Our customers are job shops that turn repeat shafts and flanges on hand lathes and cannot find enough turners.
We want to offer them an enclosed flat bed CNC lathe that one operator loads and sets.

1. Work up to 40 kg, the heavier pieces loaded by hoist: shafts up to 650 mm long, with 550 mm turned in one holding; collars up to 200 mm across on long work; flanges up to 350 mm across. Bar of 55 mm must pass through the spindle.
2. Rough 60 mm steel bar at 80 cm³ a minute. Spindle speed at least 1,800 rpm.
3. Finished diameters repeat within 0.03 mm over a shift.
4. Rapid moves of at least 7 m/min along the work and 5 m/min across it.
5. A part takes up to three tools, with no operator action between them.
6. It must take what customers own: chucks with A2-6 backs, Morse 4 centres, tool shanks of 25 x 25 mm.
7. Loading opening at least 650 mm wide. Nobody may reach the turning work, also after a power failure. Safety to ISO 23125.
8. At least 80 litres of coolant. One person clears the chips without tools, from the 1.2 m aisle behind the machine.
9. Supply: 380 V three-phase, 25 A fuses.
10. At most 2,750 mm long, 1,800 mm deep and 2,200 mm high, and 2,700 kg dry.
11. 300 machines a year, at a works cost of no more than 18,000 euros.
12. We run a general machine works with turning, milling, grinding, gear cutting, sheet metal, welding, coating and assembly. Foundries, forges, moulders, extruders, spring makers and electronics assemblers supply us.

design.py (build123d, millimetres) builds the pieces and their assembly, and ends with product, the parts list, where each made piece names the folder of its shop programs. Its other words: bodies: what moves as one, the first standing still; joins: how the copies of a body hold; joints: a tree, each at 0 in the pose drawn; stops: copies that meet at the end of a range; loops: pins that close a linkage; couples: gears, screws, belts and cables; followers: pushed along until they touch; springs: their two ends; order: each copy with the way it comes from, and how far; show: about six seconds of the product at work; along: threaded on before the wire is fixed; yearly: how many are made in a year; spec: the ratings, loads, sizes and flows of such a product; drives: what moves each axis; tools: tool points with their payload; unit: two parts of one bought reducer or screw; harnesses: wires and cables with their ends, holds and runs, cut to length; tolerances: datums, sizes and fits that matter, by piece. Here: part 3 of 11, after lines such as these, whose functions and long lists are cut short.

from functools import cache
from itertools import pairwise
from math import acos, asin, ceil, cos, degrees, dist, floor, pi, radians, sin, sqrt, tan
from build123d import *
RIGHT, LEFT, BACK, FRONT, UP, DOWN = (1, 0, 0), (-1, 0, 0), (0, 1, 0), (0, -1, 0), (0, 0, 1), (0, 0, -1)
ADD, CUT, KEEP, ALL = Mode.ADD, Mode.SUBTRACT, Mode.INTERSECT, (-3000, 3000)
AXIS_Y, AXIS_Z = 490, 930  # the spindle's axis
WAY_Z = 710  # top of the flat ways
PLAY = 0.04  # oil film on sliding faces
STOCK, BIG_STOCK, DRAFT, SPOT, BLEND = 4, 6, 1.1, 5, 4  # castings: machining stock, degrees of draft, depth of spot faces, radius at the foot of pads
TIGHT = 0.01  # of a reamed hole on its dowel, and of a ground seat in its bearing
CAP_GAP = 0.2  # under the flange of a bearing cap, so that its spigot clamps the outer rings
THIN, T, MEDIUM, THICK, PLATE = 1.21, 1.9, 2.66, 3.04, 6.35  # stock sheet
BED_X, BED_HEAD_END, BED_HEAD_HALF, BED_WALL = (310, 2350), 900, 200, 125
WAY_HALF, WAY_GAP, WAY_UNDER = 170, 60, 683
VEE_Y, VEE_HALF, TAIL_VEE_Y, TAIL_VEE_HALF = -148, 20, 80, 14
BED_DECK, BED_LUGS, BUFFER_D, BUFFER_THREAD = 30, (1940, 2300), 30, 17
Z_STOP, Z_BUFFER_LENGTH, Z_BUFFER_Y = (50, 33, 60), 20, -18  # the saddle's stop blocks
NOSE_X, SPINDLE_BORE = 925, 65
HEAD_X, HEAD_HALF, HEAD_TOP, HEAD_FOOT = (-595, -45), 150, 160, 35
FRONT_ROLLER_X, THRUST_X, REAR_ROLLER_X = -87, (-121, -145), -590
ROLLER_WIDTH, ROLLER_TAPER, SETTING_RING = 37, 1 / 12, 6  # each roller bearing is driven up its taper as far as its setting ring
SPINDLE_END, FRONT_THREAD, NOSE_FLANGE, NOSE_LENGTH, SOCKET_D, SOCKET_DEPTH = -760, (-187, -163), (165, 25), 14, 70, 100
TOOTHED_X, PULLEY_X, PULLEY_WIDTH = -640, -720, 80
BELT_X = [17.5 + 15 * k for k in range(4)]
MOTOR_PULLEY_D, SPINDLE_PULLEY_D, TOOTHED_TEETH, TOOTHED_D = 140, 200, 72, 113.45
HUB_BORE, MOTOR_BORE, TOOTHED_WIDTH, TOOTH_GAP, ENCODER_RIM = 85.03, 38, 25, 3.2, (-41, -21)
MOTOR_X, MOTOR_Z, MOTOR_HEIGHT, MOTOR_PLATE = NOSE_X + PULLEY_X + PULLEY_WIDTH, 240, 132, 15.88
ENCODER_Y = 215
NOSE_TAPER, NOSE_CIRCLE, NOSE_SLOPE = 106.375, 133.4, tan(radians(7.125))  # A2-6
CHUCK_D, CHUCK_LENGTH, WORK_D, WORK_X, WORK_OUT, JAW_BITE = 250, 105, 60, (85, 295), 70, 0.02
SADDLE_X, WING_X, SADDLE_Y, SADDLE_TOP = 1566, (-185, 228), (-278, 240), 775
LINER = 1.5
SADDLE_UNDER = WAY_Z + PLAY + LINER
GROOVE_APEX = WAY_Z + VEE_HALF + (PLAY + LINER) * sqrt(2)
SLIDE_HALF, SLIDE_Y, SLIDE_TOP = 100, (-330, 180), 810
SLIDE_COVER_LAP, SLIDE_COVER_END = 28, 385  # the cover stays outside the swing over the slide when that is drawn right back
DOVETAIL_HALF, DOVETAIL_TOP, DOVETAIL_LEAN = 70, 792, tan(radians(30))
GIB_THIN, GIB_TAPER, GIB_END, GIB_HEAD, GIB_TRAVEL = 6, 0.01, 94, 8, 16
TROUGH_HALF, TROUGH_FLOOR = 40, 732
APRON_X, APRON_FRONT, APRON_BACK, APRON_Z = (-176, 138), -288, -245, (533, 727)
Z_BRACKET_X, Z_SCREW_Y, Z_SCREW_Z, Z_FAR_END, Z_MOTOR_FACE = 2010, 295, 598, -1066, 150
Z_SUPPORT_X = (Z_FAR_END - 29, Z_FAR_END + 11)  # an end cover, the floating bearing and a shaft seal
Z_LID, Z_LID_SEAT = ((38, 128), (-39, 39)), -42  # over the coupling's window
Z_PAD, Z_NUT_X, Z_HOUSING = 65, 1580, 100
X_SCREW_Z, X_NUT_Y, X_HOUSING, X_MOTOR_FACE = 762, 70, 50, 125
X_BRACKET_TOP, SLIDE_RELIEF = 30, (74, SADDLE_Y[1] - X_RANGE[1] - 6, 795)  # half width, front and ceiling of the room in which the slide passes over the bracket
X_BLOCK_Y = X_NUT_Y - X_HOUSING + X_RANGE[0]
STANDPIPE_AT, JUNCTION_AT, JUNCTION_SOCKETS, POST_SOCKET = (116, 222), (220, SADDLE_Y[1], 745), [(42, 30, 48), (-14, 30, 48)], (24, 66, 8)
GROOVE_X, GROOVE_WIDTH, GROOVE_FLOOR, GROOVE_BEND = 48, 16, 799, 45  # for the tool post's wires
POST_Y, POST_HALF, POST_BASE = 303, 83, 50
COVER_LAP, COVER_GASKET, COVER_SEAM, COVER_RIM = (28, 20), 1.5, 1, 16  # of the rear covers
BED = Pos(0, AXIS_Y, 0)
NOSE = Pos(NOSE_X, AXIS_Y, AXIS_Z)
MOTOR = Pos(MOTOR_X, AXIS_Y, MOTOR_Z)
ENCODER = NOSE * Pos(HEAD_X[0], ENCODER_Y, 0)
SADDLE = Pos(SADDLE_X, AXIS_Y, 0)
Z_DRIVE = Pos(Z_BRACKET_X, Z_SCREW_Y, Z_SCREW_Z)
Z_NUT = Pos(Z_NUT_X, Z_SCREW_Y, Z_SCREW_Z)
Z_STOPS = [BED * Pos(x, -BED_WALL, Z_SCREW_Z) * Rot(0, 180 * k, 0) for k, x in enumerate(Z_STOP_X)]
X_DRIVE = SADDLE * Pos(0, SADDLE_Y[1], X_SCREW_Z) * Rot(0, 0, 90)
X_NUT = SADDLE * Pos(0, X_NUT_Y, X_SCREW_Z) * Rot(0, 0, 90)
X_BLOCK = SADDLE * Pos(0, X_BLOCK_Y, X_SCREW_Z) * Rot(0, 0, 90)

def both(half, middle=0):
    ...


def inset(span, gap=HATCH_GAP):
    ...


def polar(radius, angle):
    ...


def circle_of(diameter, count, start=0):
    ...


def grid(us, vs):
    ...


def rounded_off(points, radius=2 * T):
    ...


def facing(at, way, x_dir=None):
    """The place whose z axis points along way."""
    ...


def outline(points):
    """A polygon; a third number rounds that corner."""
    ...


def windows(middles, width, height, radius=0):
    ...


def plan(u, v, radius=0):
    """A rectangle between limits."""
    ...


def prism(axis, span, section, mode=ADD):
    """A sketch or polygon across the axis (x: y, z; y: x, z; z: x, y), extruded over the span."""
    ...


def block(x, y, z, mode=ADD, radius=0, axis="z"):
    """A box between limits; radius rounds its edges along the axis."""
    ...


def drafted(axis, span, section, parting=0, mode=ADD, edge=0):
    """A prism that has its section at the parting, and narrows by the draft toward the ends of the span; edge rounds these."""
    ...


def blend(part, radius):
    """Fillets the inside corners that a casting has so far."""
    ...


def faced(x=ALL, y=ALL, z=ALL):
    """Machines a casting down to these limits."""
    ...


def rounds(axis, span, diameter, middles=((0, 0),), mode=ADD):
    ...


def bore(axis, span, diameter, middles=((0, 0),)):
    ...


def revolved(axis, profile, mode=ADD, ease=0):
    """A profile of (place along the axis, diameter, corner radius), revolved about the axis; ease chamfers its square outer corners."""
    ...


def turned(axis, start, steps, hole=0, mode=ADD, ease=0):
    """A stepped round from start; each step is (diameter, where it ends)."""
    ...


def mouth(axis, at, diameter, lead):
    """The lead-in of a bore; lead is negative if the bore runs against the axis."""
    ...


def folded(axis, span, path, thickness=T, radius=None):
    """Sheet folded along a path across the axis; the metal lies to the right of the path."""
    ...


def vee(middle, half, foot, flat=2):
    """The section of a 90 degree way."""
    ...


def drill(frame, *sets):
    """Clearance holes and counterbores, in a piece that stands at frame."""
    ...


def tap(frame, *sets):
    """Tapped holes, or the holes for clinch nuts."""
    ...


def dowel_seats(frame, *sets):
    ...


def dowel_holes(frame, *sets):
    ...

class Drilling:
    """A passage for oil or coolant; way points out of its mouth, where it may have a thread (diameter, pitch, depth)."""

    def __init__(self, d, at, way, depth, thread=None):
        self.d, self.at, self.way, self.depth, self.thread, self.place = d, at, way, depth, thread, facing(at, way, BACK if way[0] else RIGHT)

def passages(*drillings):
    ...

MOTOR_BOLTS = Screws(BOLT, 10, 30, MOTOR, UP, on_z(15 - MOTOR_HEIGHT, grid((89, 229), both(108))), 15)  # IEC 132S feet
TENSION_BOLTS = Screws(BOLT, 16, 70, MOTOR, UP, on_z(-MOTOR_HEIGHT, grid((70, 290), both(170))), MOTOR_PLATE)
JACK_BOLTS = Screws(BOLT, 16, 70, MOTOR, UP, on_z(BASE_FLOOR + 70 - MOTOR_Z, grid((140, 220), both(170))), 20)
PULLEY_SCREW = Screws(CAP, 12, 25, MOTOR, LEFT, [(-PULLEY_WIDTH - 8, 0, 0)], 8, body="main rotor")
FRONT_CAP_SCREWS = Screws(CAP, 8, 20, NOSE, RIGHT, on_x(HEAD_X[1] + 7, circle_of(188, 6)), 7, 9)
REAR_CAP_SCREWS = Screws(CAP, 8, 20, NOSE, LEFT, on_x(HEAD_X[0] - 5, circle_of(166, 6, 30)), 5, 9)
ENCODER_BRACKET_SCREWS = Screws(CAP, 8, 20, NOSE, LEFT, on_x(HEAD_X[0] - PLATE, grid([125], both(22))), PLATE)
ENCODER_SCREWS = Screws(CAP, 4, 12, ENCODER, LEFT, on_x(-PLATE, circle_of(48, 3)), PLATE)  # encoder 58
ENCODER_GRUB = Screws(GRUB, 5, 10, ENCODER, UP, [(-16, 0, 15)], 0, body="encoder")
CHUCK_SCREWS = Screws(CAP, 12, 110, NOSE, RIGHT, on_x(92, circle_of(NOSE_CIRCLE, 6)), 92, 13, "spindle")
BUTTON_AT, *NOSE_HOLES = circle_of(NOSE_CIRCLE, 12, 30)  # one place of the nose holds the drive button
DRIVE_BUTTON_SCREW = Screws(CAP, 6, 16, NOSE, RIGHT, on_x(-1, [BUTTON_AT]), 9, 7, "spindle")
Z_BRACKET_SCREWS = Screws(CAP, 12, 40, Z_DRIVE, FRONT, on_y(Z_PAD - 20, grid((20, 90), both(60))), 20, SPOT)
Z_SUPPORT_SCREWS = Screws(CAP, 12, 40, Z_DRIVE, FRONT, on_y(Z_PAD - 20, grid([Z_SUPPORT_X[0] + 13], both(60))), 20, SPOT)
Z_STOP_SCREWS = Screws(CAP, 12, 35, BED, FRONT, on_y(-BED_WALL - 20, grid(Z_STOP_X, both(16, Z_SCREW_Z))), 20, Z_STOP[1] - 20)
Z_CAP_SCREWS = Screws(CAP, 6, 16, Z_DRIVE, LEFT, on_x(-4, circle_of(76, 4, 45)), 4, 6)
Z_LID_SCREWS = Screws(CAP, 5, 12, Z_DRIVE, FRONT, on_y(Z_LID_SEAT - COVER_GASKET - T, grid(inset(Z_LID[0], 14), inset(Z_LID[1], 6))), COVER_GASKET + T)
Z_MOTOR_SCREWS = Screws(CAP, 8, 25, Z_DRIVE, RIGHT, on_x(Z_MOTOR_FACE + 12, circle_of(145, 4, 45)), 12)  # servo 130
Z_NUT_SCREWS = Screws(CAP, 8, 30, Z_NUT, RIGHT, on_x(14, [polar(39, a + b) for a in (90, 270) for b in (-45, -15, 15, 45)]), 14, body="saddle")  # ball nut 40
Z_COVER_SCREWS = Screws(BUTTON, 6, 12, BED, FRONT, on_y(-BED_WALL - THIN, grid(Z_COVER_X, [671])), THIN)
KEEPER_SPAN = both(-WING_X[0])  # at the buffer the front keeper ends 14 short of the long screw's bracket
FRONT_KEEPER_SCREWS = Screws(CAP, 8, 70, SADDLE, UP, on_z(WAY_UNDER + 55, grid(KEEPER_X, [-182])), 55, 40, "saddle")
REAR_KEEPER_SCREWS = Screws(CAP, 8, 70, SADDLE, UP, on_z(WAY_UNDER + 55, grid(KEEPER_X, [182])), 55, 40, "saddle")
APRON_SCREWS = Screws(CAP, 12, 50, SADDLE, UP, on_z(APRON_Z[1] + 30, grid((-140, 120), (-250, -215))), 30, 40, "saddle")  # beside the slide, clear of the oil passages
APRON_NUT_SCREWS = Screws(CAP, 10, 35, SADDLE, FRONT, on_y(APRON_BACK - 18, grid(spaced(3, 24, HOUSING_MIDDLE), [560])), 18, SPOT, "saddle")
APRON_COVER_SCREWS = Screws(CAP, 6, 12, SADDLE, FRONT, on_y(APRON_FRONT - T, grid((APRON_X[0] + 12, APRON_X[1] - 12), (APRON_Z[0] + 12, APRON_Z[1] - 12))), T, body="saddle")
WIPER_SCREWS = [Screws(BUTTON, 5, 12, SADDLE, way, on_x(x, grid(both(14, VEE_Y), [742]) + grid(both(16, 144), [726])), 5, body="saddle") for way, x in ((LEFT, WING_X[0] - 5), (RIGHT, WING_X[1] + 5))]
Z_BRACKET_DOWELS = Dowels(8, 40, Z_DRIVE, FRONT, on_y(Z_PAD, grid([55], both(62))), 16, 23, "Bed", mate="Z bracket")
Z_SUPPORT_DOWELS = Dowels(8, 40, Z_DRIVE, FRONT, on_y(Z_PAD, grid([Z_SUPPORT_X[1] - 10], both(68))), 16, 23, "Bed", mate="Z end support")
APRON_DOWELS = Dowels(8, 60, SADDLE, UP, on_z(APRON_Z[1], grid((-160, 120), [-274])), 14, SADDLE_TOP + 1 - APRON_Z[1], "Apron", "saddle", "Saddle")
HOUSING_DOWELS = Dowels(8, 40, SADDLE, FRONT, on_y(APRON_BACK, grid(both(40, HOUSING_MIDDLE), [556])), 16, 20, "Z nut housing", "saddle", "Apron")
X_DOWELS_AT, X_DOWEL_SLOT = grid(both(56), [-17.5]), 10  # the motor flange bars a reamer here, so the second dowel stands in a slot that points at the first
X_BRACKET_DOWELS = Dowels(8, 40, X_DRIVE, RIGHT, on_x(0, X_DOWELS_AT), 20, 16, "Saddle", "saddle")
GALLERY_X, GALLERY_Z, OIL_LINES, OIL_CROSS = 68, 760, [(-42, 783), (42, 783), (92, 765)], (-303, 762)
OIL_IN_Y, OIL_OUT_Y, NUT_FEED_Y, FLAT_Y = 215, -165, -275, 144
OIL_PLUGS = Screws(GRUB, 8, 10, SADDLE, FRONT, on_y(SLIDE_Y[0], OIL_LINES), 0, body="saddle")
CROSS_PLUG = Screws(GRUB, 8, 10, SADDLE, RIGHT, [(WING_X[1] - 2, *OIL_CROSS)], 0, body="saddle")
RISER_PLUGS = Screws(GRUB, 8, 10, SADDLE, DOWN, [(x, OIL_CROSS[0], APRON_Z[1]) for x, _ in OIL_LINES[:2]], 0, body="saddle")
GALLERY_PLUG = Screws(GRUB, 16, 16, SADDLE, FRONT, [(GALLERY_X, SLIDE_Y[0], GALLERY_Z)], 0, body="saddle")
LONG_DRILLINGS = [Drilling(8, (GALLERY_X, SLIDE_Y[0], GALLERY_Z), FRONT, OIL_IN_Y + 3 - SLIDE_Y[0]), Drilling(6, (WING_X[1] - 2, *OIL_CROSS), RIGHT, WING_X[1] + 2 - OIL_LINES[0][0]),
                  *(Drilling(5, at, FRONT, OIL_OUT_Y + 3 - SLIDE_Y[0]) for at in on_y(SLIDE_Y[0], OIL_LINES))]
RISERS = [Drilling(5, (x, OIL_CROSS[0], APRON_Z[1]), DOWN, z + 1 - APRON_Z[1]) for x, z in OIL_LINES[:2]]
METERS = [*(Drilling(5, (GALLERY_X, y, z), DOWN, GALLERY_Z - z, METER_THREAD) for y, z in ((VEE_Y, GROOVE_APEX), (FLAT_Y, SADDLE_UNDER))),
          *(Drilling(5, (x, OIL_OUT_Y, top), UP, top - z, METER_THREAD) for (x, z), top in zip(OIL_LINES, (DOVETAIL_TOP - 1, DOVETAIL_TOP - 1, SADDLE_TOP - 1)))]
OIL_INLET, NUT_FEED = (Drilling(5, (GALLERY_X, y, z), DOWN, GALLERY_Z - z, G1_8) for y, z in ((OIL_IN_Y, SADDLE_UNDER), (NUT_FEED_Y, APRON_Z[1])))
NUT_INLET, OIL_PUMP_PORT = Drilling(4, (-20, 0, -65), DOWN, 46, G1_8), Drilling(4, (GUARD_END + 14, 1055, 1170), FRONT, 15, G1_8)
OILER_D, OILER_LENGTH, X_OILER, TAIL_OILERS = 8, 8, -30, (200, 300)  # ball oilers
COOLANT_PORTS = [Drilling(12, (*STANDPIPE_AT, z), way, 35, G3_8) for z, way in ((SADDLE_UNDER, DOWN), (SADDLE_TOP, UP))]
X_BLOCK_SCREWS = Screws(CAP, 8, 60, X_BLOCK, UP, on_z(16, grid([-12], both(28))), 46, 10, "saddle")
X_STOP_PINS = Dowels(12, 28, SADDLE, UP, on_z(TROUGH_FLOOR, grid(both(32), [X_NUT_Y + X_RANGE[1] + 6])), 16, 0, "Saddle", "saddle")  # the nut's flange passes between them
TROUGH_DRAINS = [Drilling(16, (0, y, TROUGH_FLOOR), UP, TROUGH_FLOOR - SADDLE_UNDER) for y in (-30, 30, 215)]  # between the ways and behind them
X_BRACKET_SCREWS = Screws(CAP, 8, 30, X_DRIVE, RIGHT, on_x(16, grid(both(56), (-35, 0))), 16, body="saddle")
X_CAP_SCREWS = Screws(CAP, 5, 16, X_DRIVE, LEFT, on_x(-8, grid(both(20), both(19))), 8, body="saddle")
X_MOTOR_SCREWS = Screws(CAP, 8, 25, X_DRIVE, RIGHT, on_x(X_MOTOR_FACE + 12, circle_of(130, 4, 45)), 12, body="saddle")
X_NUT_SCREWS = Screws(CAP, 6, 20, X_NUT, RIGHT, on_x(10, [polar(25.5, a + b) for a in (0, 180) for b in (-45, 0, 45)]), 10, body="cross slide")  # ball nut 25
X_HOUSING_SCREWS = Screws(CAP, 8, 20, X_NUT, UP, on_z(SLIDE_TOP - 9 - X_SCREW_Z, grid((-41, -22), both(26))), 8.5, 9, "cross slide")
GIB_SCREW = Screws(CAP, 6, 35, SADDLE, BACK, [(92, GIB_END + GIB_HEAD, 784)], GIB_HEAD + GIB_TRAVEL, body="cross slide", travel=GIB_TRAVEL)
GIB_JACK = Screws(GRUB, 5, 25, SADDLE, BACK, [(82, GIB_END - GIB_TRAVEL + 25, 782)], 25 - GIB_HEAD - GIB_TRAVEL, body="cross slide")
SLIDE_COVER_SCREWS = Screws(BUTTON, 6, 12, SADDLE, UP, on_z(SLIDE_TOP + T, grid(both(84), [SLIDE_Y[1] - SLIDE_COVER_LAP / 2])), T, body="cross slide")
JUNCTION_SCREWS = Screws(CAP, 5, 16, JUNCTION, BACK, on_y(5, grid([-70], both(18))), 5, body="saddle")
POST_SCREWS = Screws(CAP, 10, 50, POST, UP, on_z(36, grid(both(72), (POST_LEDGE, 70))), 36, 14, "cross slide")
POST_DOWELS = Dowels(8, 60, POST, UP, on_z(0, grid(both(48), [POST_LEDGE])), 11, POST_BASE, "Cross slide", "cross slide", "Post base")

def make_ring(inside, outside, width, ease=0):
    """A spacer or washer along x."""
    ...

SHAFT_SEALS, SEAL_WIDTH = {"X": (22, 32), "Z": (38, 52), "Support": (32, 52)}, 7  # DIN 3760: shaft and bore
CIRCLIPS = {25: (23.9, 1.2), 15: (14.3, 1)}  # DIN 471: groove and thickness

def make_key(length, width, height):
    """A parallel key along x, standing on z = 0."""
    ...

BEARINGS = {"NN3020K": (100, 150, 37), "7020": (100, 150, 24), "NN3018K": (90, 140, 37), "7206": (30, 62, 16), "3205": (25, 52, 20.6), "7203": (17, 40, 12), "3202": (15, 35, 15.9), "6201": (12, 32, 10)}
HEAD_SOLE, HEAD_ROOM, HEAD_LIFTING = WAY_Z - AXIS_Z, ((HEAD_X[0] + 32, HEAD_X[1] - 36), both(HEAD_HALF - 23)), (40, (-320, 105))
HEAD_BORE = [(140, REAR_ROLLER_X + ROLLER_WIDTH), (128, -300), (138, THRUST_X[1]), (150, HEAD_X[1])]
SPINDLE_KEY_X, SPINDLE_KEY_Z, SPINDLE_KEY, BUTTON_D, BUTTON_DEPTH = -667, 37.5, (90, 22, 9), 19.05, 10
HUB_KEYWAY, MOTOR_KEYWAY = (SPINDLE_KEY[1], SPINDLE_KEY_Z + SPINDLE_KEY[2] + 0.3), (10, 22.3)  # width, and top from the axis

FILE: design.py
SPINDLE_ROUNDS = [(80, PULLEY_X - 2), (77, PULLEY_X + 2), (85, -613), (90 + TIGHT, REAR_ROLLER_X + ROLLER_WIDTH + SETTING_RING), (97, FRONT_THREAD[0]), (100, FRONT_THREAD[1]), (97, FRONT_THREAD[1] + 4),
                  (100 + TIGHT, FRONT_ROLLER_X + ROLLER_WIDTH + SETTING_RING), (115, -NOSE_FLANGE[1]), (NOSE_FLANGE[0], 0)]
ROLLER_SEATS = [[(x + run, d + TIGHT + run * ROLLER_TAPER) for run in (0, ROLLER_WIDTH + SETTING_RING)] for x, d in ((FRONT_ROLLER_X, 100), (REAR_ROLLER_X, 90))]  # x and diameter at both ends


def make_spindle():
    """Nose A2-6; socket metric 70, 1:20; seats of the roller bearings 1:12."""
    with BuildPart() as part:
        turned("x", SPINDLE_END, SPINDLE_ROUNDS, ease=1)
        for small, large in ROLLER_SEATS:
            revolved("x", [(small[0], 0), small, large, (large[0], 0)])
        revolved("x", [(0, 0), (0, NOSE_TAPER), (NOSE_LENGTH, NOSE_TAPER - 2 * NOSE_LENGTH * NOSE_SLOPE), (NOSE_LENGTH, 0)])
        revolved("x", [(SPINDLE_END, 0), (SPINDLE_END, SPINDLE_BORE), (NOSE_LENGTH - SOCKET_DEPTH, SPINDLE_BORE), (NOSE_LENGTH, SOCKET_D), (NOSE_LENGTH, 0)], CUT)
        mouth("x", SPINDLE_END, SPINDLE_BORE, 1.5)
        prism("z", (SPINDLE_KEY_Z, 45), windows([(SPINDLE_KEY_X, 0)], *SPINDLE_KEY[:2], SPINDLE_KEY[1] / 2), CUT)
        bore("x", (-NOSE_FLANGE[1], 0), 12, NOSE_HOLES)
        bore("x", (-BUTTON_DEPTH, 0), BUTTON_D, [BUTTON_AT])
        tap(NOSE, DRIVE_BUTTON_SCREW)
    return part.part


def make_drive_button():
    with BuildPart() as part:
        revolved("x", [(-BUTTON_DEPTH, 0), (-BUTTON_DEPTH, 18), (1 - BUTTON_DEPTH, BUTTON_D + 0.03), (5, BUTTON_D + 0.03), (6, 17), (6, 0)])
        drill(NOSE * Pos(0, *BUTTON_AT), DRIVE_BUTTON_SCREW)
    return part.part


FRONT_CAP_D, DRAIN_D, DRAIN_X = 210, 4, HEAD_X[1] + 10


def make_front_cap():
    """Clamps the outer rings; its grooves and drain keep coolant out."""
    face = HEAD_X[1]
    with BuildPart() as part:
        turned("x", face - 5, [(149.95, face + CAP_GAP), (FRONT_CAP_D, face + 16)], 115.6, ease=0.8)
        bore("x", (face - 5, face - 3), 136)
        for x in (face + 1, face + 8):
            bore("x", (x, x + 4), 124)
        bore("z", (-FRONT_CAP_D / 2, -60), DRAIN_D, [(DRAIN_X, 0)])
        drill(NOSE, FRONT_CAP_SCREWS)
    return part.part


def make_rear_cap():
    face = HEAD_X[0]
    with BuildPart() as part:
        turned("x", face - 14, [(190, face - CAP_GAP), (139.95, face + 5)], 105.6, ease=0.8)
        bore("x", (face + 3, face + 5), 126)
        bore("x", (face - 9, face - 5), 114)
        drill(NOSE, REAR_CAP_SCREWS)
    return part.part


def make_inner_spacer():
    return make_ring(100.05, 114, 10, 0.5)


def make_outer_spacer():
    return make_ring(136, 149.95, 10, 0.5)


def make_nut_spacer():
    """Its rim runs close in the bore, and keeps the front bearings' fill of grease in."""
    with BuildPart() as part:
        turned("x", 0, [(HEAD_BORE[2][0] - 1, 17), (114, 20)], 100.05, ease=0.5)
    return part.part


def make_front_setting_ring():
    """Ground to the width that leaves the roller bearing its preload."""
    return make_ring(103.7, 114, SETTING_RING, 0.3)


def make_rear_setting_ring():
    """As the front one; its rim keeps the rear bearing's grease in."""
    return make_ring(93.7, HEAD_BORE[1][0] - 4, SETTING_RING, 0.3)


@cache
def make_blanking_plug():
    """Shuts a lifting hole of the headstock; drawn as the hole squeezes it, without its ribs"""
    with BuildPart() as part:
        turned("z", -12, [(HEAD_LIFTING[0], 0), (HEAD_LIFTING[0] + 6, 2)])
        bore("z", (-12, 0), HEAD_LIFTING[0] - 3)
    return part.part


def make_rear_sleeve():
    """Its flange and the face of the spindle pulley keep the encoder belt on."""
    with BuildPart() as part:
        turned("x", 0, [(122, 3), (105, 25)], 90.05, ease=0.5)
    return part.part


PULLEY_RIM, PULLEY_RECESS = 2.75, [(-2 * STOCK, 112), (-2 * STOCK, 163), (28, 157, 6), (28, 118, 6)]


def pulley_casting(pitch_d, hole, recess=None):
    middle = PULLEY_WIDTH / 2
    with BuildSketch() as disc:
        Circle(pitch_d / 2 + PULLEY_RIM + STOCK)
    with BuildPart() as part:
        drafted("x", both(middle + STOCK, middle), disc.sketch, middle, edge=3)
        bore("x", ALL, hole - 2 * STOCK)
        if recess:
            revolved("x", recess, CUT)
    return part.part


def v_pulley(pitch_d, hole, key_width, key_top):
    """Four SPA grooves: 11 wide at the pitch line, 13.75 deep, 38 degrees."""
    lean = tan(radians(19))
    turned("x", 0, [(pitch_d + 2 * PULLEY_RIM, PULLEY_WIDTH)], hole, ease=1)
    for x in BELT_X:
        revolved("x", [(x + side * (5.5 + h * lean), pitch_d + 2 * h) for side, h in ((-1, 3), (1, 3), (1, -11), (-1, -11))], CUT)
    block((0, PULLEY_WIDTH), both(key_width / 2), (0, key_top), CUT)


def make_spindle_pulley():
    with BuildPart() as part:
        v_pulley(SPINDLE_PULLEY_D, HUB_BORE, *HUB_KEYWAY)
        revolved("x", PULLEY_RECESS, CUT)
    return part.part


def make_motor_pulley():
    with BuildPart() as part:
        v_pulley(MOTOR_PULLEY_D, MOTOR_BORE, *MOTOR_KEYWAY)  # keyed hub 38
    return part.part


def make_pulley_washer():
    return make_ring(13.5, 55, 6, 0.5)


def belt_loop(d1, d2, distance):
    """The outline round two wheels, at the origin and at distance along the first axis."""
    angle = degrees(acos((d1 - d2) / 2 / distance))
    a, b = polar(d1 / 2, angle), polar(d2 / 2, angle)
    with BuildSketch() as sketch:
        with BuildLine():
            ThreePointArc(a, (-d1 / 2, 0), (a[0], -a[1]))
            Line((a[0], -a[1]), (distance + b[0], -b[1]))
            ThreePointArc((distance + b[0], -b[1]), (distance + d2 / 2, 0), (distance + b[0], b[1]))
            Line((distance + b[0], b[1]), a)
        make_face()
    return sketch.sketch


@cache
def make_v_belt():
    lean, top = tan(radians(19)), SPINDLE_PULLEY_D / 2
    path = (Plane((0, 0, 0), x_dir=DOWN, z_dir=RIGHT) * belt_loop(SPINDLE_PULLEY_D, MOTOR_PULLEY_D, AXIS_Z - MOTOR_Z)).wire()
    section = Plane.XZ * outline([(side * (5.48 + h * lean), top + h) for side, h in ((-1, 2.5), (1, 2.5), (1, -7.5), (-1, -7.5))])
    with BuildPart() as part:
        sweep(section, path)
    return part.part


TOOTH_GAPS = circle_of(TOOTHED_D - 1, TOOTHED_TEETH)


def toothed_rim(span):
    """5M, 72 teeth."""
    rounds("x", span, TOOTHED_D)
    bore("x", span, TOOTH_GAP, TOOTH_GAPS)


def make_spindle_toothed_pulley():
    with BuildPart() as part:
        toothed_rim((0, TOOTHED_WIDTH))
        bore("x", ALL, HUB_BORE)
        mouth("x", 0, HUB_BORE, 1)
        mouth("x", TOOTHED_WIDTH, HUB_BORE, -1)
        block(ALL, both(HUB_KEYWAY[0] / 2), (0, HUB_KEYWAY[1]), CUT)
    return part.part


def make_encoder_pulley():
    with BuildPart() as part:
        toothed_rim(ENCODER_RIM)
        rounds("x", (ENCODER_RIM[1], -11), 30)
        turned("x", ENCODER_RIM[0], [(96, -30), (10, -11)], mode=CUT)
        tap(ENCODER, ENCODER_GRUB)
    return part.part


def make_encoder_belt():
    with BuildPart() as part:
        prism("x", (0, 15), belt_loop(TOOTHED_D + 3.6, TOOTHED_D + 3.6, ENCODER_Y))
        prism("x", (0, 15), belt_loop(TOOTHED_D + 0.04, TOOTHED_D + 0.04, ENCODER_Y), CUT)
    return part.part


def make_encoder_bracket():
    with BuildPart() as part:
        block((-PLATE, 0), (105 - ENCODER_Y, 38), both(38), radius=10, axis="x")
        bore("x", (-PLATE, 0), 36.2)
        drill(ENCODER, ENCODER_BRACKET_SCREWS, ENCODER_SCREWS)
    return part.part


def make_encoder_case():
    with BuildPart() as part:
        turned("x", -10, [(36, 0), (58, 55)])
        bore("x", (-10, 20), 10.06)
        rounds("z", (20, 42), 16, [(42, 0)])
        tap(ENCODER, ENCODER_SCREWS)
    return part.part


@cache
def make_motor_shaft(d, out, inside):
    """The shaft of a bought unit, which stands out toward -x."""
    with BuildPart() as part:
        rounds("x", (-out, inside), d)
    return part.part


def make_main_motor_case():
    """IEC 132S on feet, terminal box at the rear side."""
    with BuildPart() as part:
        revolved("x", [(1, 0), (1, 90), (15, 215, 8), (310, 215), (310, 258), (395, 258, 25), (395, 0)])
        for angle in range(-105, 106, 15):
            with Locations(Rot(angle, 0, 0) * Pos(170, 0, 116)):
                Box(260, 4, 26)
        for s in (-1, 1):
            prism("x", (65, 255), [(s * y, z) for y, z in ((55, -85), (75, -MOTOR_HEIGHT), (130, -MOTOR_HEIGHT), (130, 15 - MOTOR_HEIGHT), (88, 15 - MOTOR_HEIGHT), (80, -65))])
        block((100, 220), (95, 185), (-20, 90), radius=10, axis="y")
        bore("x", (0, 300), 38.06)
        drill(MOTOR, MOTOR_BOLTS)
    return part.part


def make_main_motor_shaft():
    with BuildPart() as part:
        rounds("x", (-PULLEY_WIDTH, 299), 38)
        rounds("x", (0, 0.8), 45)
        prism("z", (14, 22), windows([(-40, 0)], 63, 10, 5))
        tap(MOTOR, PULLEY_SCREW)
    return part.part


def make_motor_plate():
    with BuildPart() as part:
        block((40, 320), both(195), (-MOTOR_HEIGHT - MOTOR_PLATE, -MOTOR_HEIGHT), radius=12)
        drill(MOTOR, TENSION_BOLTS)
        tap(MOTOR, MOTOR_BOLTS, JACK_BOLTS)
    return part.part


JAWS = [Rot(120 * k, 0, 0) for k in range(3)]


def jaw_section(play):
    half = [(78 - play, 14 + play), (88 + play, 14 + play), (88 + play, 9 + play), (97 - play, 9 + play), (97 - play, 14 + play), (150, 14 + play)]
    return outline(half + [(x, -y) for x, y in half[::-1]])


def make_chuck_body():
    """A2-6 chuck: three jaw guides and three key sockets."""
    with BuildPart() as part:
        revolved("x", [(0, NOSE_TAPER), (0, CHUCK_D), (CHUCK_LENGTH - 3, CHUCK_D), (CHUCK_LENGTH, CHUCK_D - 6), (CHUCK_LENGTH, 80), (16, 80), (16, NOSE_TAPER - 32 * NOSE_SLOPE)])
        for jaw in JAWS:
            extrude(jaw * jaw_section(PLAY), amount=CHUCK_D / 2, dir=jaw.z_axis.direction, mode=CUT)
            with Locations(jaw * Pos(45, 0, -CHUCK_D / 2)):
                Cylinder(17, 8, mode=CUT)
                Box(14, 14, 44, mode=CUT)
        bore("x", (0, 8), 19.5, [BUTTON_AT])
        drill(NOSE, CHUCK_SCREWS)
    return part.part


@cache
def make_chuck_jaw():
    grip = WORK_D / 2
    with BuildPart() as part:
        prism("z", (grip, grip + 95), jaw_section(0))
        block((135, 150), both(14), (grip + 35, grip + 95), CUT)
        block((120, 150), both(14), (grip + 65, grip + 95), CUT)
        for s in (-1, 1):
            prism("x", (78, 150), [(s * 3, grip), (s * 14, grip), (s * 14, grip + 9)], CUT)
    return part.part


def make_workpiece():
    with BuildPart() as part:
        turned("x", WORK_X[0], [(WORK_D + 2 * JAW_BITE, WORK_X[1] - 90), (WORK_D - 10, WORK_X[1])])
    return part.part


# ---------------------------------------------------------------- feed drives
Z_BORES, Z_ROOM, Z_WINDOW = [(62, 36), (54, Z_MOTOR_FACE - 7), (110.04, Z_MOTOR_FACE)], (70, 44), ((46, 124), both(26))  # servo 130 input
Z_DRAIN = Drilling(6, (56, 0, -46), DOWN, 14)  # at the lowest line of the coupling's room


def bracket_core(span, neck, room, step):
    """It leaves stock in the neck; the coupling's room stays as cast."""
    revolved("x", [(span[0], 0), (span[0], neck - 2 * STOCK), (step, neck - 2 * STOCK), (step, room, 3), (span[1], room), (span[1], 0)], CUT)


def z_bracket_casting():
    spare = STOCK + 1
    back, face = Z_MOTOR_FACE - 20, Z_MOTOR_FACE + spare
    half = [(-50, 36, 0), (-41, 45, 8), (Z_PAD - 22, 45, 3), (Z_PAD - 21.3, 80, 4), (Z_PAD + 10, 80, 0)]
    with BuildPart() as part:
        drafted("z", both(80), plan((-spare, Z_MOTOR_FACE), (-45, Z_PAD + spare), 8))
        prism("x", ALL, half + [(y, -z, r) for y, z, r in half[::-1]], KEEP)
        for side in (-1, 1):
            prism("y", ALL, [(110, side * 90), (112, side * 45, 6), (200, side * 45), (200, side * 90)], CUT)
        drafted("z", both(65), [(back, -66, 8), (face, -66, 8), (face, Z_PAD + spare, 8), (back, Z_PAD + spare)])
        blend(part, BLEND)
        bracket_core((-spare, face), Z_BORES[1][0], *Z_ROOM)
        block(Z_WINDOW[0], (-50, 0), Z_WINDOW[1], CUT, 8, "y")  # to reach locknut and coupling
    return part.part


def make_z_bracket():
    with BuildPart() as part:
        add(z_bracket_casting())
        faced(x=(0, Z_MOTOR_FACE), y=(ALL[0], Z_PAD))
        turned("x", 0, Z_BORES, mode=CUT)
        mouth("x", 0, Z_BORES[0][0], 1)
        block(inset(Z_LID[0], -0.5), (ALL[0], Z_LID_SEAT), ALL, CUT)
        passages(Z_DRAIN)
        drill(Z_DRIVE, Z_BRACKET_SCREWS)
        tap(Z_DRIVE, Z_CAP_SCREWS, Z_MOTOR_SCREWS, Z_LID_SCREWS)
        dowel_holes(Z_DRIVE, Z_BRACKET_DOWELS)
    return part.part


def z_lid_plate(span):
    block(Z_LID[0], span, Z_LID[1], radius=4, axis="y")
    drill(Z_DRIVE, Z_LID_SCREWS)


def make_z_bracket_lid():
    with BuildPart() as part:
        z_lid_plate((Z_LID_SEAT - COVER_GASKET - T, Z_LID_SEAT - COVER_GASKET))
    return part.part


def make_z_bracket_gasket():
    """The lid squeezes it by a sixth."""
    with BuildPart() as part:
        z_lid_plate((Z_LID_SEAT - 1.2 * COVER_GASKET, Z_LID_SEAT))
        block(Z_WINDOW[0], ALL, Z_WINDOW[1], CUT, 8, "y")
    return part.part


def make_z_bearing_cap():
    with BuildPart() as part:
        turned("x", -10, [(90, -CAP_GAP), (61.95, 4)], 41, ease=0.5)
        bore("x", (-10, SEAL_WIDTH - 10), SHAFT_SEALS["Z"][1])
        mouth("x", -10, SHAFT_SEALS["Z"][1], 0.5)
        bore("x", (2, 4), 53)
        drill(Z_DRIVE, Z_CAP_SCREWS)
    return part.part


def z_end_support_casting():
    half = [(-38, 38, 20), (Z_PAD - 22, 38, 8), (Z_PAD - 22, 80, 4), (Z_PAD + STOCK, 80, 3)]
    with BuildPart() as part:
        drafted("x", inset(Z_SUPPORT_X, -STOCK), half + [(y, -z, r) for y, z, r in half[::-1]], sum(Z_SUPPORT_X) / 2, edge=2)
        bore("x", ALL, BEARINGS["3205"][1] - 2 * STOCK)
    return part.part


def make_z_end_support():
    with BuildPart() as part:
        add(z_end_support_casting())
        faced(x=Z_SUPPORT_X, y=(ALL[0], Z_PAD))
        bore("x", Z_SUPPORT_X, BEARINGS["3205"][1])
        mouth("x", Z_SUPPORT_X[1], BEARINGS["3205"][1], -1)
        mouth("x", Z_SUPPORT_X[0], BEARINGS["3205"][1], 1)
        drill(Z_DRIVE, Z_SUPPORT_SCREWS)
        dowel_holes(Z_DRIVE, Z_SUPPORT_DOWELS)
    return part.part


def make_support_end_cover():
    """Drawn as the bore squeezes it."""
    outside = BEARINGS["3205"][1]
    with BuildPart() as part:
        rounds("x", (0, SEAL_WIDTH), outside)
        bore("x", (1.5, SEAL_WIDTH), outside - 4)
    return part.part

@cache
def make_stop_block():
    """Backs a buffer, which the nut housing meets end on."""
    with BuildPart() as part:
        block(both(Z_STOP[0] / 2), (-Z_STOP[1], 0), both(Z_STOP[2] / 2))
        bore("x", (Z_STOP[0] / 2 - BUFFER_THREAD, Z_STOP[0] / 2), 8, [(Z_BUFFER_Y, 0)])
        drill(Z_STOPS[0], Z_STOP_SCREWS)
    return part.part


def make_z_spacer():
    return make_ring(30.03, 40, 10, 0.5)


def make_x_spacer():
    return make_ring(17.03, 24, 8, 0.5)


def make_z_screw():
    with BuildPart() as part:
        turned("x", Z_FAR_END - 25, [(25, Z_FAR_END - 21.9), (CIRCLIPS[25][0], Z_FAR_END - 20.6), (25, Z_FAR_END), (32, Z_SUPPORT_X[1] + 3), (40, -12), (38, 4), (30, 58), (22, 92)])
    return part.part


def make_x_screw():
    far = X_BLOCK_Y - SADDLE_Y[1] - 4
    with BuildPart() as part:
        turned("x", far - 19.5, [(15, far - 17), (CIRCLIPS[15][0], far - 15.9), (15, far), (20, far + 4), (25, -10), (22, 3), (17, 44), (14, 67)])
    return part.part


def make_ball_nut(d, body, length, rim, thick, flats, frame, fixing):
    with BuildPart() as part:
        turned("x", -length, [(body, 0), (rim, thick)], d + 0.06)
        for s in (-1, 1):
            edge, whole = (s * flats / 2, s * rim), both(rim)
            block((0, thick), *((edge, whole) if frame is Z_NUT else (whole, edge)), CUT)
        bore("z", (-body, 0) if frame is Z_NUT else (0, body), 4, [(NUT_INLET.at[0] if frame is Z_NUT else X_OILER, 0)])  # oil hole
        drill(frame, fixing)
    return part.part


Z_NUT_BORE, X_NUT_BORE, Z_HOUSING_FOOT = 63.04, 40.04, AXIS_Y + APRON_BACK - Z_SCREW_Y


def z_nut_housing_casting():
    """Its foot reaches the apron under the screw cover, and the lug at its back meets the buffers."""
    foot, low = Z_HOUSING_FOOT - STOCK, NUT_INLET.at[2] - STOCK
    section = [(foot, low), (39, low), (39, -18), (62, -18), (62, 18), (39, 18), (39, 47), (-27, 47), (-39, 34), (-39, -22), (foot, -22)]
    with BuildPart() as part:
        drafted("x", (-Z_HOUSING - STOCK, STOCK), rounded_off(section, 4), -Z_HOUSING / 2)
        bore("x", ALL, Z_NUT_BORE - 2 * STOCK)
    return part.part


def make_z_nut_housing():
    """Nut housing 40."""
    with BuildPart() as part:
        add(z_nut_housing_casting())
        faced((-Z_HOUSING, 0), (Z_HOUSING_FOOT, ALL[1]), (NUT_INLET.at[2], ALL[1]))
        bore("x", ALL, Z_NUT_BORE)
        mouth("x", 0, Z_NUT_BORE, -1)
        passages(NUT_INLET)
        tap(Z_NUT, Z_NUT_SCREWS, APRON_NUT_SCREWS)
        dowel_seats(Z_NUT, HOUSING_DOWELS)
    return part.part


def make_z_screw_cover():
    front = APRON_BACK + 5
    with BuildPart() as part:
        folded("x", (Z_BRACKET_X + Z_SUPPORT_X[1] + 2, Z_BRACKET_X - 12), [(front, 582), (front, 638), (front + 22, 658), (-BED_WALL - THIN, 658), (-BED_WALL - THIN, 681)], THIN)
        drill(BED, Z_COVER_SCREWS)
    return part.part


def make_coupling(d, length, screw_end, motor_end, frame, fixing):
    """Each hub is slit, and a screw draws it shut."""
    with BuildPart() as part:
        turned("x", 0, [(d, length / 3), (d - 4, length * 2 / 3), (d, length)])
        bore("x", (0, length / 2), screw_end)
        bore("x", (length / 2, length), motor_end)
        for hub in ((0, length / 3), (length * 2 / 3, length)):
            block(hub, both(1), (0, d), CUT)
        drill(frame, fixing)
        tap(frame, fixing)
    return part.part


def make_servo_case(side, length, spigot, shaft, frame, fixing, sockets):
    with BuildPart() as part:
        block((0, length - 40), both(side / 2), both(side / 2), radius=6, axis="x")
        prism("x", (12, length), windows(grid(both(side / 2), both(side / 2)), 46, 46, 10), CUT)
        turned("x", -5, [(spigot, 0), (side - 25, length)])
        for x in (length - 70, length - 20):
            with Locations(facing(Vector(x, 0, 0) + Vector(sockets) * (side / 2), sockets)):
                Cylinder(13, 40)
        bore("x", (-5, 120), shaft + 0.06)
        drill(frame, fixing)
    return part.part


X_BORES, X_ROOM, X_WINDOW, X_FLANGE, X_SEATS = [(40, 27), (34, X_MOTOR_FACE - 6), (95.04, X_MOTOR_FACE)], (48, 33), ((34, 100), both(18)), 16, 46


def x_bracket_casting():
    with BuildPart() as part:
        drafted("y", both(35), plan((0, X_MOTOR_FACE), (-35, 30), 9), edge=8)
        drafted("y", both(55), plan((X_MOTOR_FACE - 18, X_MOTOR_FACE + STOCK), both(56), 6), edge=4)
        drafted("y", both(70), plan((-STOCK, X_FLANGE + STOCK), (-49, 37), 3), edge=2.5)
        blend(part, 3)
        bracket_core((-STOCK, X_MOTOR_FACE + STOCK), X_BORES[1][0], *X_ROOM)
        block(*X_WINDOW, (-40, 0), CUT, 8)  # to reach locknut and coupling
    return part.part


def make_x_bracket():
    with BuildPart() as part:
        add(x_bracket_casting())
        faced(x=(0, X_MOTOR_FACE))
        block((0, 3 * X_FLANGE), ALL, (X_BRACKET_TOP, ALL[1]), CUT)
        for side in (-1, 1):  # under the screws' heads
            block((X_FLANGE, 2 * X_FLANGE), (side * X_SEATS, side * 80), ALL, CUT)
        turned("x", 0, X_BORES, mode=CUT)
        mouth("x", 0, X_BORES[0][0], 1)
        drill(X_DRIVE, X_BRACKET_SCREWS)
        tap(X_DRIVE, X_CAP_SCREWS, X_MOTOR_SCREWS)
        dowel_holes(X_DRIVE, X_BRACKET_DOWELS)
        prism("x", (0, X_FLANGE), windows(X_DOWELS_AT[1:], X_DOWEL_SLOT, X_BRACKET_DOWELS.d, X_BRACKET_DOWELS.d / 2), CUT)
    return part.part


def make_x_bearing_cap():
    with BuildPart() as part:
        block((-8, -CAP_GAP), both(28), both(26), radius=6, axis="x")
        rounds("x", (-CAP_GAP, 3), 39.95)
        turned("x", -8, [(SHAFT_SEALS["X"][1], SEAL_WIDTH - 8), (26, 1), (34, 3)], mode=CUT)
        mouth("x", -8, SHAFT_SEALS["X"][1], 0.5)
        drill(X_DRIVE, X_CAP_SCREWS)
    return part.part


def make_x_end_support():
    with BuildPart() as part:
        block((-24, 0), both(38), (TROUGH_FLOOR - X_SCREW_Z, 26))
        bore("x", ALL, BEARINGS["3202"][1])
        mouth("x", 0, BEARINGS["3202"][1], -1)
        drill(X_BLOCK, X_BLOCK_SCREWS)
    return part.part


def make_x_nut_housing():
    """Nut housing 25."""
    with BuildPart() as part:
        block((-X_HOUSING, 0), both(36), (-27, DOVETAIL_TOP + 0.5 - X_SCREW_Z))
        bore("x", ALL, X_NUT_BORE)
        mouth("x", 0, X_NUT_BORE, -0.8)
        bore("z", (0, ALL[1]), 4, [(X_OILER, 0)])
        tap(X_NUT, X_NUT_SCREWS, X_HOUSING_SCREWS)
    return part.part


# ---------------------------------------------------------------- carriage
def flank(z, shift=0):
    """Half the width of the 60 degree dovetail at the height z."""
    return DOVETAIL_HALF - (DOVETAIL_TOP - z) * DOVETAIL_LEAN + shift


def gib_thickness(y):
    return GIB_THIN + (y - SLIDE_Y[0]) * GIB_TAPER


WING_GAP, KEEPER_SEAT, SADDLE_PARTING = 118, (WAY_HALF + 2, 193), APRON_Z[1] - STOCK
TROUGH = (both(TROUGH_HALF), (X_BLOCK_Y - 36, SADDLE_Y[1] + 30))
BESIDE_DOVETAIL = [[(s * x, z) for x, z in ((flank(SADDLE_TOP), SADDLE_TOP), (160, SADDLE_TOP), (160, SLIDE_TOP), (flank(SLIDE_TOP), SLIDE_TOP))] for s in (-1, 1)]
UNDER_SADDLE = [((SLIDE_Y[0] - 20, -KEEPER_SEAT[1]), APRON_Z[1]), (both(KEEPER_SEAT[0]), SADDLE_UNDER), ((KEEPER_SEAT[1], SADDLE_Y[1] + 20), SADDLE_UNDER),
                (both(TAIL_VEE_HALF + 2, TAIL_VEE_Y), WAY_Z + TAIL_VEE_HALF), (both(3.5, VEE_Y), GROOVE_APEX)]  # y and ceiling: apron, ways, rear, tailstock's way, oil channel over the vee
SADDLE_VEE = vee(VEE_Y, GROOVE_APEX - WAY_Z, WAY_Z, 1)
OIL_GROOVES = [(both(75), both(4, OIL_OUT_Y), DOVETAIL_TOP), (both(4, OIL_LINES[2][0]), (-190, -60), SADDLE_TOP)]  # 1 deep, always under the slide


def saddle_casting():
    """H-shaped, so that the tailstock comes between its wings, whose ends have pads for the wipers."""
    spare, foot, top, wing_top, out = STOCK + 1, WAY_UNDER - STOCK, DOVETAIL_TOP + STOCK, SADDLE_TOP - 1, 400
    front, rear, seats, land = SLIDE_Y[0] + 1, SADDLE_Y[1] + spare, inset(KEEPER_SEAT, -spare), STANDPIPE_AT[0] + 18
    pad_end, ramp_end = seats[1] + 10, seats[1] + 17
    left, right = ([(bridge, SLIDE_Y[0] - spare, 6), (ramp, front, 6), (wing, front, 15), (wing, -ramp_end, 8), (pad, -pad_end, 8), (pad, -WING_GAP, 6), (bridge, -WING_GAP, 8),
                    (bridge, WING_GAP, 8), (pad, WING_GAP, 6), (pad, pad_end, 8), (wing, ramp_end, 8), (wing, rear, 8)]
                   for bridge, ramp, wing, pad in zip(both(SLIDE_HALF), both(SLIDE_HALF + 6), inset(WING_X, 2), inset(WING_X, -spare)))
    with BuildPart() as part:
        drafted("z", (SADDLE_PARTING, top), right + left[::-1], SADDLE_PARTING)
        faced(x=both(land + 4))
        for side, (half, level) in grid((-1, 1), ((DOVETAIL_HALF + spare, SADDLE_TOP + STOCK), (land, wing_top))):
            drafted("z", (level, top), plan((side * half, side * out), both(out)), top, CUT, 3)
        drafted("z", (foot, wing_top), right + left[::-1], SADDLE_PARTING, edge=4)
        for y, ceiling in (((-out, -seats[1]), SADDLE_PARTING), (both(seats[0]), SADDLE_UNDER - STOCK), ((seats[1], out), SADDLE_UNDER - STOCK)):
            drafted("z", (foot, ceiling), plan(both(out), y), foot, CUT, 3)
        drafted("z", (TROUGH_FLOOR + STOCK, top), plan(*(inset(span, STOCK) for span in TROUGH), 10), top, CUT, 4)
    return part.part


SADDLE_THREADS = (X_BLOCK_SCREWS, X_BRACKET_SCREWS, OIL_PLUGS, CROSS_PLUG, RISER_PLUGS, GALLERY_PLUG, JUNCTION_SCREWS, *WIPER_SCREWS)
SHORT_DRILLINGS = (*RISERS, *METERS, OIL_INLET, NUT_FEED, *COOLANT_PORTS, *TROUGH_DRAINS)


def make_saddle():
    with BuildPart() as part:
        add(saddle_casting())
        faced(WING_X, (SLIDE_Y[0], SADDLE_Y[1]), (WAY_UNDER, DOVETAIL_TOP))
        for section in BESIDE_DOVETAIL:
            prism("y", ALL, section, CUT)
        for y, ceiling in UNDER_SADDLE:
            block(ALL, y, (0, ceiling), CUT)
        prism("x", ALL, SADDLE_VEE, CUT)
        block(*TROUGH, (TROUGH_FLOOR, DOVETAIL_TOP), CUT, 10)
        for x, y, top in OIL_GROOVES:
            block(x, y, (top - 1, top), CUT, 3)
        passages(*LONG_DRILLINGS, *SHORT_DRILLINGS)
        drill(SADDLE, FRONT_KEEPER_SCREWS, REAR_KEEPER_SCREWS, APRON_SCREWS)
        tap(SADDLE, *SADDLE_THREADS)
        dowel_seats(SADDLE, X_BRACKET_DOWELS, X_STOP_PINS)
        dowel_holes(SADDLE, APRON_DOWELS)
    return part.part


LINER_GROOVE = (3.175, 0.6)  # wide, deep


def zigzag(start, swing):
    """The line of a liner's oil groove; it passes the gallery's outlet at start."""
    return [(GALLERY_X + 45 * k, start + swing * (k % 2)) for k in range(-5, 4)]


VEE_ZIGZAG, FLAT_ZIGZAG = zigzag(-6, 12), zigzag(-14, 28)
VEE_FEED, FLAT_FEED = [(GALLERY_X, -13), (GALLERY_X, 13)], [(GALLERY_X, -14), (GALLERY_X, 0)]


def oil_grooves(*lines):
    with BuildSketch() as grooves:
        for a, b in (pair for line in lines for pair in zip(line, line[1:])):
            SlotCenterPoint((Vector(a) + Vector(b)) / 2, b, LINER_GROOVE[0])
    prism("z", (-LINER, LINER_GROOVE[1] - LINER), grooves.sketch, CUT)


@cache
def make_vee_liner():
    with BuildPart() as part:
        block(WING_X, both(11), (-LINER, 0))
        oil_grooves(VEE_ZIGZAG, VEE_FEED)
    return part.part


def make_flat_liner():
    with BuildPart() as part:
        block(WING_X, both(24), (-LINER, 0))
        oil_grooves(FLAT_ZIGZAG, FLAT_FEED)
        bore("z", (-LINER, 0), 7, FLAT_FEED[1:])
    return part.part


def keeper(side, fixing):
    block(KEEPER_SPAN, (side * 152, side * KEEPER_SEAT[1]), (WAY_UNDER - 16, WAY_UNDER))
    block(KEEPER_SPAN, (side * 152, side * KEEPER_SEAT[0]), (WAY_UNDER - PLAY, WAY_UNDER), CUT)
    tap(SADDLE, fixing)


def make_front_keeper():
    with BuildPart() as part:
        keeper(-1, FRONT_KEEPER_SCREWS)
    return part.part


def make_rear_keeper():
    with BuildPart() as part:
        keeper(1, REAR_KEEPER_SCREWS)
    return part.part


@cache
def make_vee_wiper():
    with BuildPart() as part:
        block((0, 5), both(26, VEE_Y), (WAY_Z + 1, 750), radius=3, axis="x")
        prism("x", (0, 5), vee(VEE_Y, VEE_HALF + PLAY, WAY_Z), CUT)
        drill(SADDLE * Pos(WING_X[1], 0, 0), WIPER_SCREWS[1])
    return part.part


@cache
def make_flat_wiper():
    with BuildPart() as part:
        block((0, 5), (118, WAY_HALF), (WAY_Z + PLAY, 735))
        drill(SADDLE * Pos(WING_X[1], 0, 0), WIPER_SCREWS[1])
    return part.part


APRON_PAD, APRON_OIL_HOLES = ((-92, 20), (APRON_Z[0] - 6, 578)), (18, 12)  # under the nut housing; for the metering unit and its tube


def apron_casting():
    """Hangs from the saddle, arches over the screw cover and carries the nut housing."""
    (low, high), front, back = APRON_Z, APRON_FRONT - STOCK, APRON_BACK - 2
    with BuildPart() as part:
        prism("x", ALL, [(front, 0), (back, 0), (back, 690, 32), (-190, 692), (-190, SLIDE_TOP), (front, SLIDE_TOP)])
        drafted("y", (back, APRON_BACK + STOCK - 1), plan(*APRON_PAD, 5), back)
        blend(part, 3)
        drafted("y", (front, -195), plan(APRON_X, (low, high + STOCK + 2), 5), front, KEEP, 3)
        drafted("y", (front, APRON_BACK - 20), plan(inset(APRON_X, 24), (low + 12, high - 24), 12), front, CUT, 4)
    return part.part


def make_apron():
    (low, high), feed = APRON_Z, [(GALLERY_X, NUT_FEED_Y)]
    with BuildPart() as part:
        add(apron_casting())
        faced(y=(APRON_FRONT, 0), z=(0, high))
        block(ALL, (APRON_BACK, 0), (0, APRON_PAD[1][1] + STOCK), CUT)
        bore("z", (high - 30, high), APRON_OIL_HOLES[0], feed)
        bore("z", (low - 1, low + 16), APRON_OIL_HOLES[1], feed)
        drill(SADDLE, APRON_NUT_SCREWS)
        tap(SADDLE, APRON_SCREWS, APRON_COVER_SCREWS)
        dowel_seats(SADDLE, APRON_DOWELS)
        dowel_holes(SADDLE, HOUSING_DOWELS)
    return part.part


def make_apron_cover():
    with BuildPart() as part:
        block(APRON_X, (APRON_FRONT - T, APRON_FRONT), (APRON_Z[0], APRON_Z[1] - 0.5), radius=4, axis="y")
        drill(SADDLE, APRON_COVER_SCREWS)
    return part.part


POST_MIDDLE = POST_Y - AXIS_Y
GROOVE_COVER_Y, GROOVE_EXIT = (POST_MIDDLE + POST_HALF - 15, SLIDE_Y[1] - 15), POST_MIDDLE + 22


def wire_groove():
    """From the rear end it forks under the tool post: to the centre post's bore, and out to the motor."""
    with BuildSketch() as sketch:
        for x, y in ((0, POST_MIDDLE), (SLIDE_HALF + 5, GROOVE_EXIT)):
            with BuildLine(mode=Mode.PRIVATE) as line:
                FilletPolyline((GROOVE_X, SLIDE_Y[1]), (GROOVE_X, y), (x, y), radius=GROOVE_BEND)
            SlotArc(line.wire(), GROOVE_WIDTH)
    return sketch.sketch


def make_groove_cover():
    """The tool post and the slide cover hold its ends down"""
    with BuildPart() as part:
        block(both(GROOVE_WIDTH / 2 + 4, GROOVE_X), GROOVE_COVER_Y, (SLIDE_TOP - T, SLIDE_TOP), radius=4)
    return part.part


SLIDE_WIPER, SLIDE_WIPERS = (22, 6.35, 5), grid(both(87), (SLIDE_Y[0] + 6, GIB_END - GIB_TRAVEL - 6))  # glued into the slide's soles


@cache
def make_slide_wiper():
    """Drawn as its pocket squeezes it, by a sixth"""
    return make_key(*SLIDE_WIPER)


def make_cross_slide():
    low, high = SADDLE_TOP, DOVETAIL_TOP + 0.5
    with BuildPart() as part:
        block(both(SLIDE_HALF), SLIDE_Y, (SADDLE_TOP + PLAY, SLIDE_TOP))
        chamfer(part.edges().group_by(Axis.Z)[-1], 1.5)
        ends = [Plane.XZ.offset(-y) * outline([(-flank(low, PLAY), low), (flank(low, PLAY + gib_thickness(y)), low), (flank(high, PLAY + gib_thickness(y)), high), (-flank(high, PLAY), high)]) for y in SLIDE_Y]
        loft(ends, ruled=True, mode=CUT)
        block((60, SLIDE_HALF), (GIB_END - GIB_TRAVEL, SLIDE_Y[1]), (low, high), CUT)  # for the head of the gib
        block(both(SLIDE_RELIEF[0]), (SLIDE_RELIEF[1], SLIDE_Y[1] + 20), (low, SLIDE_RELIEF[2]), CUT, 10)
        prism("z", (low, low + SLIDE_WIPER[2]), windows(SLIDE_WIPERS, *SLIDE_WIPER[:2], SLIDE_WIPER[1] / 2), CUT)
        prism("z", (GROOVE_FLOOR, SLIDE_TOP), wire_groove(), CUT)
        block(both(GROOVE_WIDTH / 2 + 4.2, GROOVE_X), inset(GROOVE_COVER_Y, -0.2), (SLIDE_TOP - T, SLIDE_TOP), CUT, 4)
        bore("z", (high, SLIDE_TOP), 4, [(0, X_NUT_Y + X_OILER)])
        bore("z", (SLIDE_TOP - OILER_LENGTH, SLIDE_TOP), OILER_D - TIGHT, [(0, X_NUT_Y + X_OILER)])
        drill(SADDLE, X_HOUSING_SCREWS)
        tap(SADDLE, POST_SCREWS, GIB_SCREW, SLIDE_COVER_SCREWS)
        dowel_seats(SADDLE, POST_DOWELS)
    return part.part


def make_gib():
    """A wedge of 1:100; one screw draws it in to take up wear, and a second holds it back"""
    low, high = SADDLE_TOP + 0.5, DOVETAIL_TOP
    with BuildPart() as part:
        ends = [Plane.XZ.offset(-y) * outline([(flank(z, PLAY + k * gib_thickness(y)), z) for k, z in ((0, low), (1, low), (1, high), (0, high))]) for y in (SLIDE_Y[0] + 2, GIB_END + GIB_HEAD)]
        loft(ends, ruled=True)
        block((DOVETAIL_HALF + 1, SLIDE_HALF - 1), (GIB_END, GIB_END + GIB_HEAD), (low, high))
        drill(SADDLE, GIB_SCREW)
        tap(SADDLE, GIB_JACK)
    return part.part


COVER_TIES = grid([72], (SLIDE_COVER_END - 85, SLIDE_COVER_END - 15))
